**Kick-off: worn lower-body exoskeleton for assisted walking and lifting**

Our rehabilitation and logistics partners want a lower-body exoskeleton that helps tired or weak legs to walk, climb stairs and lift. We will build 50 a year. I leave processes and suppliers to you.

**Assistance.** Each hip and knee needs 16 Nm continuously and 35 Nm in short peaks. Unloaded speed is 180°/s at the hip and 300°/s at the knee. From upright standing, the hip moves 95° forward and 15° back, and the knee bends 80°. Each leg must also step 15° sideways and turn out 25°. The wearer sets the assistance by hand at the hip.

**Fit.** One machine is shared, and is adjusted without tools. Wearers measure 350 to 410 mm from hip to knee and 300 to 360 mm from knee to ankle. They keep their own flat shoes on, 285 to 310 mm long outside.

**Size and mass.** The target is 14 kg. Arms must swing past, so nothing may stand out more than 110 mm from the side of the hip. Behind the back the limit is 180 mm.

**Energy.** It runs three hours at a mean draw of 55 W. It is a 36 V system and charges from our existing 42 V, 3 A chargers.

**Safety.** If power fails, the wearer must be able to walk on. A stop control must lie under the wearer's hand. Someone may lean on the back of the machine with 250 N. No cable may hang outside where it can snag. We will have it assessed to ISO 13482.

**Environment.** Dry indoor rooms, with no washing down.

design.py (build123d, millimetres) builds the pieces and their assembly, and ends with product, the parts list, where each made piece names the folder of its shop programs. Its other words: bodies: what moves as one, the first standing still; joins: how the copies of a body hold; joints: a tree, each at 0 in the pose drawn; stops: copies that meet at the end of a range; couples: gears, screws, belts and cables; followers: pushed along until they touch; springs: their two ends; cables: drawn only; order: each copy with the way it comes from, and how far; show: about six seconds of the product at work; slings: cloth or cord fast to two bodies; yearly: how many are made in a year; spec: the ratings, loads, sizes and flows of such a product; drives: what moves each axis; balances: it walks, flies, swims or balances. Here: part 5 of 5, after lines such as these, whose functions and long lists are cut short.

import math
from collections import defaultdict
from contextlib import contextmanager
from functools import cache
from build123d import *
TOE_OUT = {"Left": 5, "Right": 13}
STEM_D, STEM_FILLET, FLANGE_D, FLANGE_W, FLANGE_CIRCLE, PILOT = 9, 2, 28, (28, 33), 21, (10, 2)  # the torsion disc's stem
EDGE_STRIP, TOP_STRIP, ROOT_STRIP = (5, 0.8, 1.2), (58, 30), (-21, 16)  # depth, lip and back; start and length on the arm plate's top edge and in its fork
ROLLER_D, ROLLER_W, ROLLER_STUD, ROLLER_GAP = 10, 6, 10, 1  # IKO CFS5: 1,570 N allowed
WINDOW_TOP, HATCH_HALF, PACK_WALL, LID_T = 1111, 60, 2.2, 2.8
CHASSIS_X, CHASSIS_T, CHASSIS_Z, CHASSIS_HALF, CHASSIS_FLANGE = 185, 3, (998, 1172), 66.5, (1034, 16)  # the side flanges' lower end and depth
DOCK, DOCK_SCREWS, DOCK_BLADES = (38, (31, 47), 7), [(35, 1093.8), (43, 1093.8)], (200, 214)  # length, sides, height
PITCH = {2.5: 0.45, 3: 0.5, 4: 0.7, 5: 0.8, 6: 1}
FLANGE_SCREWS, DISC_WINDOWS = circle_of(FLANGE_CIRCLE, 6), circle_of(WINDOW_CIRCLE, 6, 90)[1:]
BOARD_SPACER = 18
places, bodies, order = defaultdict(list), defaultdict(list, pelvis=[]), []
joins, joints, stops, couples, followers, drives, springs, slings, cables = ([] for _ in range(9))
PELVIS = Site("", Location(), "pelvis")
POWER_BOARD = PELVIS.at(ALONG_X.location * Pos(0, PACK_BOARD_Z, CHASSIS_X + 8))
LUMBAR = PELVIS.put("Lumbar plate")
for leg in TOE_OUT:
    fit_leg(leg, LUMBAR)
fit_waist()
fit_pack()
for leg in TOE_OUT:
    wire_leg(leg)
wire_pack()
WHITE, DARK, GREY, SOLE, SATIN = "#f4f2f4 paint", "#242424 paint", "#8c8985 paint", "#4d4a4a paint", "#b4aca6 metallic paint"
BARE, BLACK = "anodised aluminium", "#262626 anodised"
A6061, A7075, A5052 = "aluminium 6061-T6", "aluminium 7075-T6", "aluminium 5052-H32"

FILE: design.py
MADE = {
    ("PA12", WHITE): ["~arm shell", "~hip cap", "~knee shell", "Knee cap", "Pack cover", "Battery hatch", "~lower shank"],
    ("PA12", DARK): ["~arm liner", "Knee liner", "Lumbar liner"],
    ("PA12", "#2e2a2b paint"): ["Hip cover"],
    ("PA12", "#5d585a paint"): ["Hip dial", "~waist wing"],
    ("PA12", SATIN): ["Handle", "Cuff centre", "~front wing", "Thigh rear wing", "Shank rear wing", "Belt tongue", "Winder knob", "Strap plate"],
    ("PA12", GREY): ["Heel cup", "Toe cap"],
    ("PA12", SOLE): ["Heel sole", "Toe sole"],
    ("PA12", "white plastic"): ["Slide liner", "Cable comb", "Battery bay"],
    ("TPU", "#6f6b68 rubber"): ["Ankle spring"],
    ("fabric", "#8c8985 rubber"): ["Instep strap"],
    ("rubber NR", "#454242 rubber"): ["Heel tread", "Toe tread"],
    ("foam", "black foam"): ["Wing cushion", "Thigh pad", "Shank pad", "Front pad", "Lumbar pad", "Hip pad", "Knee pad"],
    ("ABS", "black plastic"): ["Slider cover", "Sensor cover"],
    (A6061, WHITE): ["~thigh slider", "~thigh sleeve", "~shank sleeve", "Length latch"],
    (A7075, WHITE): ["~hip link", "~knee link", "Wing bracket"],
    (A6061, BLACK): ["Thigh plate", "Shank plate"],
    (A7075, BLACK): ["Lumbar plate", "~carriage", "Roller jaw", "Upper roller jaw", "~arm elbow"],
    (A6061, BARE): ["Motor can", "Motor end cap"],
    (A7075, BARE): ["Drive housing", "Output hub", "~arm plate"],
    (A7075, "#8c8985 anodised"): ["Foot plate"],
    (A5052, BARE): ["Bearing clamp ring", "Hub ring", "Pack chassis"],
    ("alloy steel 42CrMo4", "blackened steel"): ["Torsion disc"],
    ("wear steel 450 HB", "blackened steel"): ["~abduction rail"],
    ("wear steel 450 HB", "nickel"): ["~rotation rail"],
    ("stainless steel 303", "stainless steel"): ["Motor shaft"],
    ("stainless steel 420", "stainless steel"): ["Belt bar"],
    ("stainless steel 304", "stainless steel"): ["Latch spring", "Foot spring"],
    ("spring steel", "blackened steel"): ["Return spring"],
    ("FR4", "green"): ["Driver board", "Power board", "Main board", "Dial board"],
}
REDUCER = "two-stage planetary reducer 25:1, 68 mm, flange output, 20 Nm rated, 45 Nm peak"
MOTOR = "frameless brushless motor 60 x 15, 36 V 150 W, 0.10 Nm/A, 0.45 Nm rated, 1.2 Nm peak, with thermistor"
ROLLER_RING = "slim crossed roller bearing CRBS508AUU, sealed, 50 x 66 x 8"
DIAL_WINDER, GEARED_WINDER = "ratchet dial winder with pull release, 26 mm", "geared ratchet dial winder with pull release, 34 mm, for two 1.2 mm steel laces, holds 1,000 N"
CAM_FOLLOWER = "miniature cam follower CFS5, needle roller 10 x 6, M5 stud"
WEBBING = {"bought": "nylon webbing 46 mm", "material": "fabric"}
BUTTON_THREAD = {"male": True, "d": 16, "pitch": 1, "from": [0, 0, -1], "to": [0, 0, -16]}
female = lambda d, z0, z1, at=(0, 0): {"male": False, "d": d, "pitch": PITCH[d], "from": [*at, z0], "to": [*at, z1]}
bought = lambda name, material, finish, grams, **words: {"bought": name, "material": material, "finish": finish, "grams": grams, **words}
BOUGHT = {
    "Bearing inner ring": bought(ROLLER_RING, "steel", "steel", 39), "Bearing outer ring": bought(ROLLER_RING, "steel", "steel", 45),
    "Roller stud": bought(CAM_FOLLOWER, "hardened steel", "steel", 4, threads=[{**female(5, -ROLLER_STUD / 2, -ROLLER_STUD), "male": True}]), "Roller ring": bought(CAM_FOLLOWER, "hardened steel", "steel", 2),
    "Motor bearing inner ring": {"bought": "BEARING 688"}, "Motor bearing outer ring": {"bought": "BEARING 688"},
    "Reducer case": bought(REDUCER, "aluminium", BLACK, 245), "Reducer input": bought(REDUCER, "steel", "steel", 10),
    "Reducer output": bought(REDUCER, "steel", "steel", 55, threads=[female(4, FLANGE_W[1], FLANGE_W[1] + 9, p) for p in FLANGE_SCREWS]),
    "Stator": bought(MOTOR, "steel", "copper", 165), "Rotor": bought(MOTOR, "steel", "steel", 55),
    "Motor pulley": bought("toothed pulley HTD 3M, 24 teeth, flanged, D bore 8", "aluminium", "aluminium", 7), "Input pulley": bought("toothed pulley HTD 3M, 48 teeth, D bore 8", "aluminium", "aluminium", 28),
    "Toothed belt": bought("toothed belt HTD 285-3M, 3 mm pitch, 6 wide", "rubber", "black rubber", 4),
    "Joint encoder ring": bought("magnetic ring of an absolute encoder, 55 mm", "steel", "blackened steel", 9), "Spring encoder ring": bought("magnetic ring of an absolute encoder, 33 mm", "steel", "blackened steel", 4),
    "Encoder read head": bought("two-track absolute magnetic encoder read head, 3.3 V, SPI", "FR4", "green plastic", 10),
    "Encoder magnet": bought("diametrically magnetised NdFeB magnet 6 x 2.5", "steel", "nickel", 0.5), "Dial magnet": bought("diametrically magnetised NdFeB magnet 4 x 2", "steel", "nickel", 0.2),
    "Stop buffer": bought("urethane buffer sleeve 12 x 8 x 9", "rubber", "black rubber", 0.7),
    "Winder case": bought(DIAL_WINDER, "PC", "black plastic", 5), "Winder spool": bought(DIAL_WINDER, "PC", "black plastic", 5),
    "Waist winder case": bought(GEARED_WINDER, "PC", "black plastic", 12), "Waist winder spool": bought(GEARED_WINDER, "PC", "black plastic", 10),
    "Waist belt": {**WEBBING, "finish": "#8a878b fabric", "grams": 14}, "Thigh belt": {**WEBBING, "finish": "#4b4745 fabric", "grams": 14}, "Shank belt": {**WEBBING, "finish": "#4b4745 fabric", "grams": 13},
    "Battery": bought("lithium-ion battery pack 36 V 5 Ah 180 Wh, 30 A peak, keyed case with pull tab, with thermistor and the protection board that reads it", "ABS", "black plastic", 820),
    "Battery dock": bought("two-blade battery connector, 60 V 30 A", "PC", "black plastic", 9,
                           threads=[{"male": False, "d": 3, "pitch": PITCH[3], "from": [CHASSIS_X + CHASSIS_T, *p], "to": [CHASSIS_X + CHASSIS_T + 8, *p]} for p in DOCK_SCREWS]),
    "Stop button": bought("emergency stop button 16 mm, 30 mm mushroom head, turn to release, two normally closed contacts, 48 V 1 A", "PC", "#c0281e plastic", 14, threads=[BUTTON_THREAD]),
    "Charge socket": bought("panel charge socket 16 mm with cap, 42 V 3 A", "PC", "#d8d6d6 plastic", 9, threads=[BUTTON_THREAD]),
    "Brake resistor": bought("aluminium-housed braking resistor 15 ohm 50 W, with leads", "aluminium", "aluminium", 26),
    "Thermal cut-out": bought("bimetal thermal cut-out with a ring tab and leads, normally closed, opens at 70 C, 48 V DC 5 A", "PC", "white plastic", 3),
    "Power button": bought("latching power switch 16 mm, flush, 48 V 1 A", "PC", "#d8d6d6 plastic", 12, threads=[BUTTON_THREAD]),
    "Button nut": bought("panel nut M16 x 1", "brass", "nickel", 2, threads=[{**BUTTON_THREAD, "male": False, "from": [0, 0, -LID_T], "to": [0, 0, -LID_T - 3]}]),
    "Pack spacer": bought("hexagon spacer M4 x 75, aluminium", "aluminium", "aluminium", 10, threads=[female(4, 0, 10), female(4, 75, 65)]),
    "Board spacer": bought("hexagon spacer M3 x 18, male and female", "brass", "brass", 3, threads=[female(3, BOARD_SPACER, BOARD_SPACER - 7), {**female(3, 0, -6), "male": True}]),
    "Sole sensor": bought("force-sensing film 25 mm", "PET", "black plastic", 1),
    "Core stop": bought("swaged stop sleeve for 2 mm wire rope", "copper", "copper", 1.1), "Eyelet": bought("eyelet 4 mm with washer", "brass", "nickel", 0.3),
    "Clinch standoff": {"bought": "STANDOFF M3x8"}, "Clinch nut": {"bought": "CLINCH M3"}, "Dial clip": {"bought": "DIN6799 6"}, "Dial board screw": {"bought": "TAPPING 2.2x6.5"},
    "Dial wave spring": bought("wave spring washer 16 x 8.4, free height 1.3, 10 N at 0.5", "spring steel", "stainless steel", 0.2),
    **{f"Spring post {size}": bought(f"grooved pin with a neck for a spring, DIN 1469, {size}", "steel", "steel", grams) for size, grams in (("4x18", 1.7), ("3x6", 0.3), ("3x8", 0.4))},
    "Hardened pin 8x28": bought("hardened and ground dowel pin ISO 8734, 8 m6 x 28", "hardened steel", "steel", 11),
    "Hardened pin 5x60": bought("hardened and ground stainless dowel pin DIN 6325, 5 m6 x 60", "hardened steel", "stainless steel", 9.2),
    "Hardened pin 4x55": bought("hardened and ground stainless dowel pin DIN 6325, 4 m6 x 55", "hardened steel", "stainless steel", 5.4),
    "Pull pin 5x50": bought("hardened and ground dowel pin with an M3 puller thread, DIN 7979, 5 m6 x 50", "hardened steel", "steel", 7.4),
    **{f"Grommet {size}": bought(f"split rubber cable grommet, hole and panel {size}", "rubber", "black rubber", 0.2) for size in ("6x4", "9x4", "12x4")},
    **{f"Edge strip 6x{length}": bought(f"self-adhesive rubber edge strip, U section for 6 mm plate, cut to {length}", "rubber", "black rubber", round(0.02 * length, 1)) for _, length in (TOP_STRIP, ROOT_STRIP)},
}
STANDARD = {"Cap screw": "ISO4762", "Button screw": "ISO7380", "Countersunk screw": "ISO10642", "Pin": "ISO2338", "Insert": "INSERT", "Nut": "ISO4032"}
pieces = {name.replace("~", side + " "): {"folder": name.replace("~", side + " ").lower().replace(" ", "_"), "material": material, "finish": finish} for (material, finish), names in MADE.items() for name in names for side in TOE_OUT}
pieces |= BOUGHT | {name: {"bought": f"{STANDARD[kind]} {size}"} for name in places for kind, _, size in [name.partition(",")[0].rpartition(" ")] if kind in STANDARD}


def stride(left, right, seconds):
    return {"move": {f"{side} {name}": angle for side, angles in (("left", left), ("right", right)) for name, angle in zip(("hip", "knee", "ankle"), angles)}, "seconds": seconds}


def side_step(abduction, rotation, seconds):
    return {"move": {"right abduction": abduction, "left hip rotation": rotation}, "seconds": seconds}


SWING, STANCE, HEEL_STRIKE, TOE_OFF, STAIR, STAND = (28, 45, 0), (-8, 0, -6), (22, 0, -8), (-20, 5, 14), (78, 80, -5), (0, 0, 0)  # hip, knee, ankle


product = {
    "name": "Lower-body wearable exoskeleton robot",
    "yearly": 50,
    "pieces": pieces,
    "bodies": dict(bodies),
    "joins": joins,
    "joints": joints,
    "stops": stops,
    "couples": couples,
    "followers": followers,
    "drives": drives,
    "springs": springs,
    "slings": slings,
    # Battery rail: 36 V (30 to 42), 15 A fuse; from the battery through its dock, by a red and a black lead, to the power board. Charge socket: 42 V, 3 A fuse and a diode, two leads to the power board.
    # Motor rail: 36 V, 12 A; two MOSFET stages in series on the power board, each behind a contact of the stop button and the main board's enable; the first one starts softly.
    # Brake resistor: two leads to the power board, which switches it on the motor rail above 44 V (130 W at most, for a stair's descent). One lead runs through the thermal cut-out, which opens at 70 C whatever the board does.
    # Logic rail: 5 V, 1 A; the power board's converter, behind a 1 A fuse and the power button; to the main board by the link cable, with CAN and the enable line. Its buzzer warns of a low battery.
    # Each hip and knee: a bus cable of its own (motor rail, 4 A, 5 A fuse; CAN) from the power board to its driver board, which makes 8 V and 3.3 V.
    # Each motor: three phase leads (4.5 A rated, 9.4 A peak) and a thermistor lead to its driver; the rotor's encoder chip is on the driver. No brakes, no fans.
    # Each read head (joint and spring angle): an SPI lead to its driver. Hip dial: a supply and a signal pair to the hip driver. Sole sensors: a lead each to the knee driver.
    # Stop button: a four-core lead through the right waist wing to the power board. Power button: two leads. The steel wires are the winders' laces and the ankles' cores.
    # The leads are made up with their plugs before they go in: the links' cable ways are open, the grommets are split, and every closed hole passes the plug that has to go through it.
    "cables": cables,
    "order": order,
    "balances": True,
    "show": [stride(SWING, STANCE, 0.7), stride(HEEL_STRIKE, TOE_OFF, 0.6), stride(STANCE, SWING, 0.8), stride(TOE_OFF, HEEL_STRIKE, 0.6), stride(STAND, STAND, 0.5), stride(STAIR, STAND, 1.1), stride(STAND, STAND, 0.9),
             side_step(15, 12, 0.6), side_step(0, 0, 0.6)],
    "spec": {"size": [None, None, 1250], "grams": 14000, "volts": 36, "watts": 55, "run_hours": 3},
}
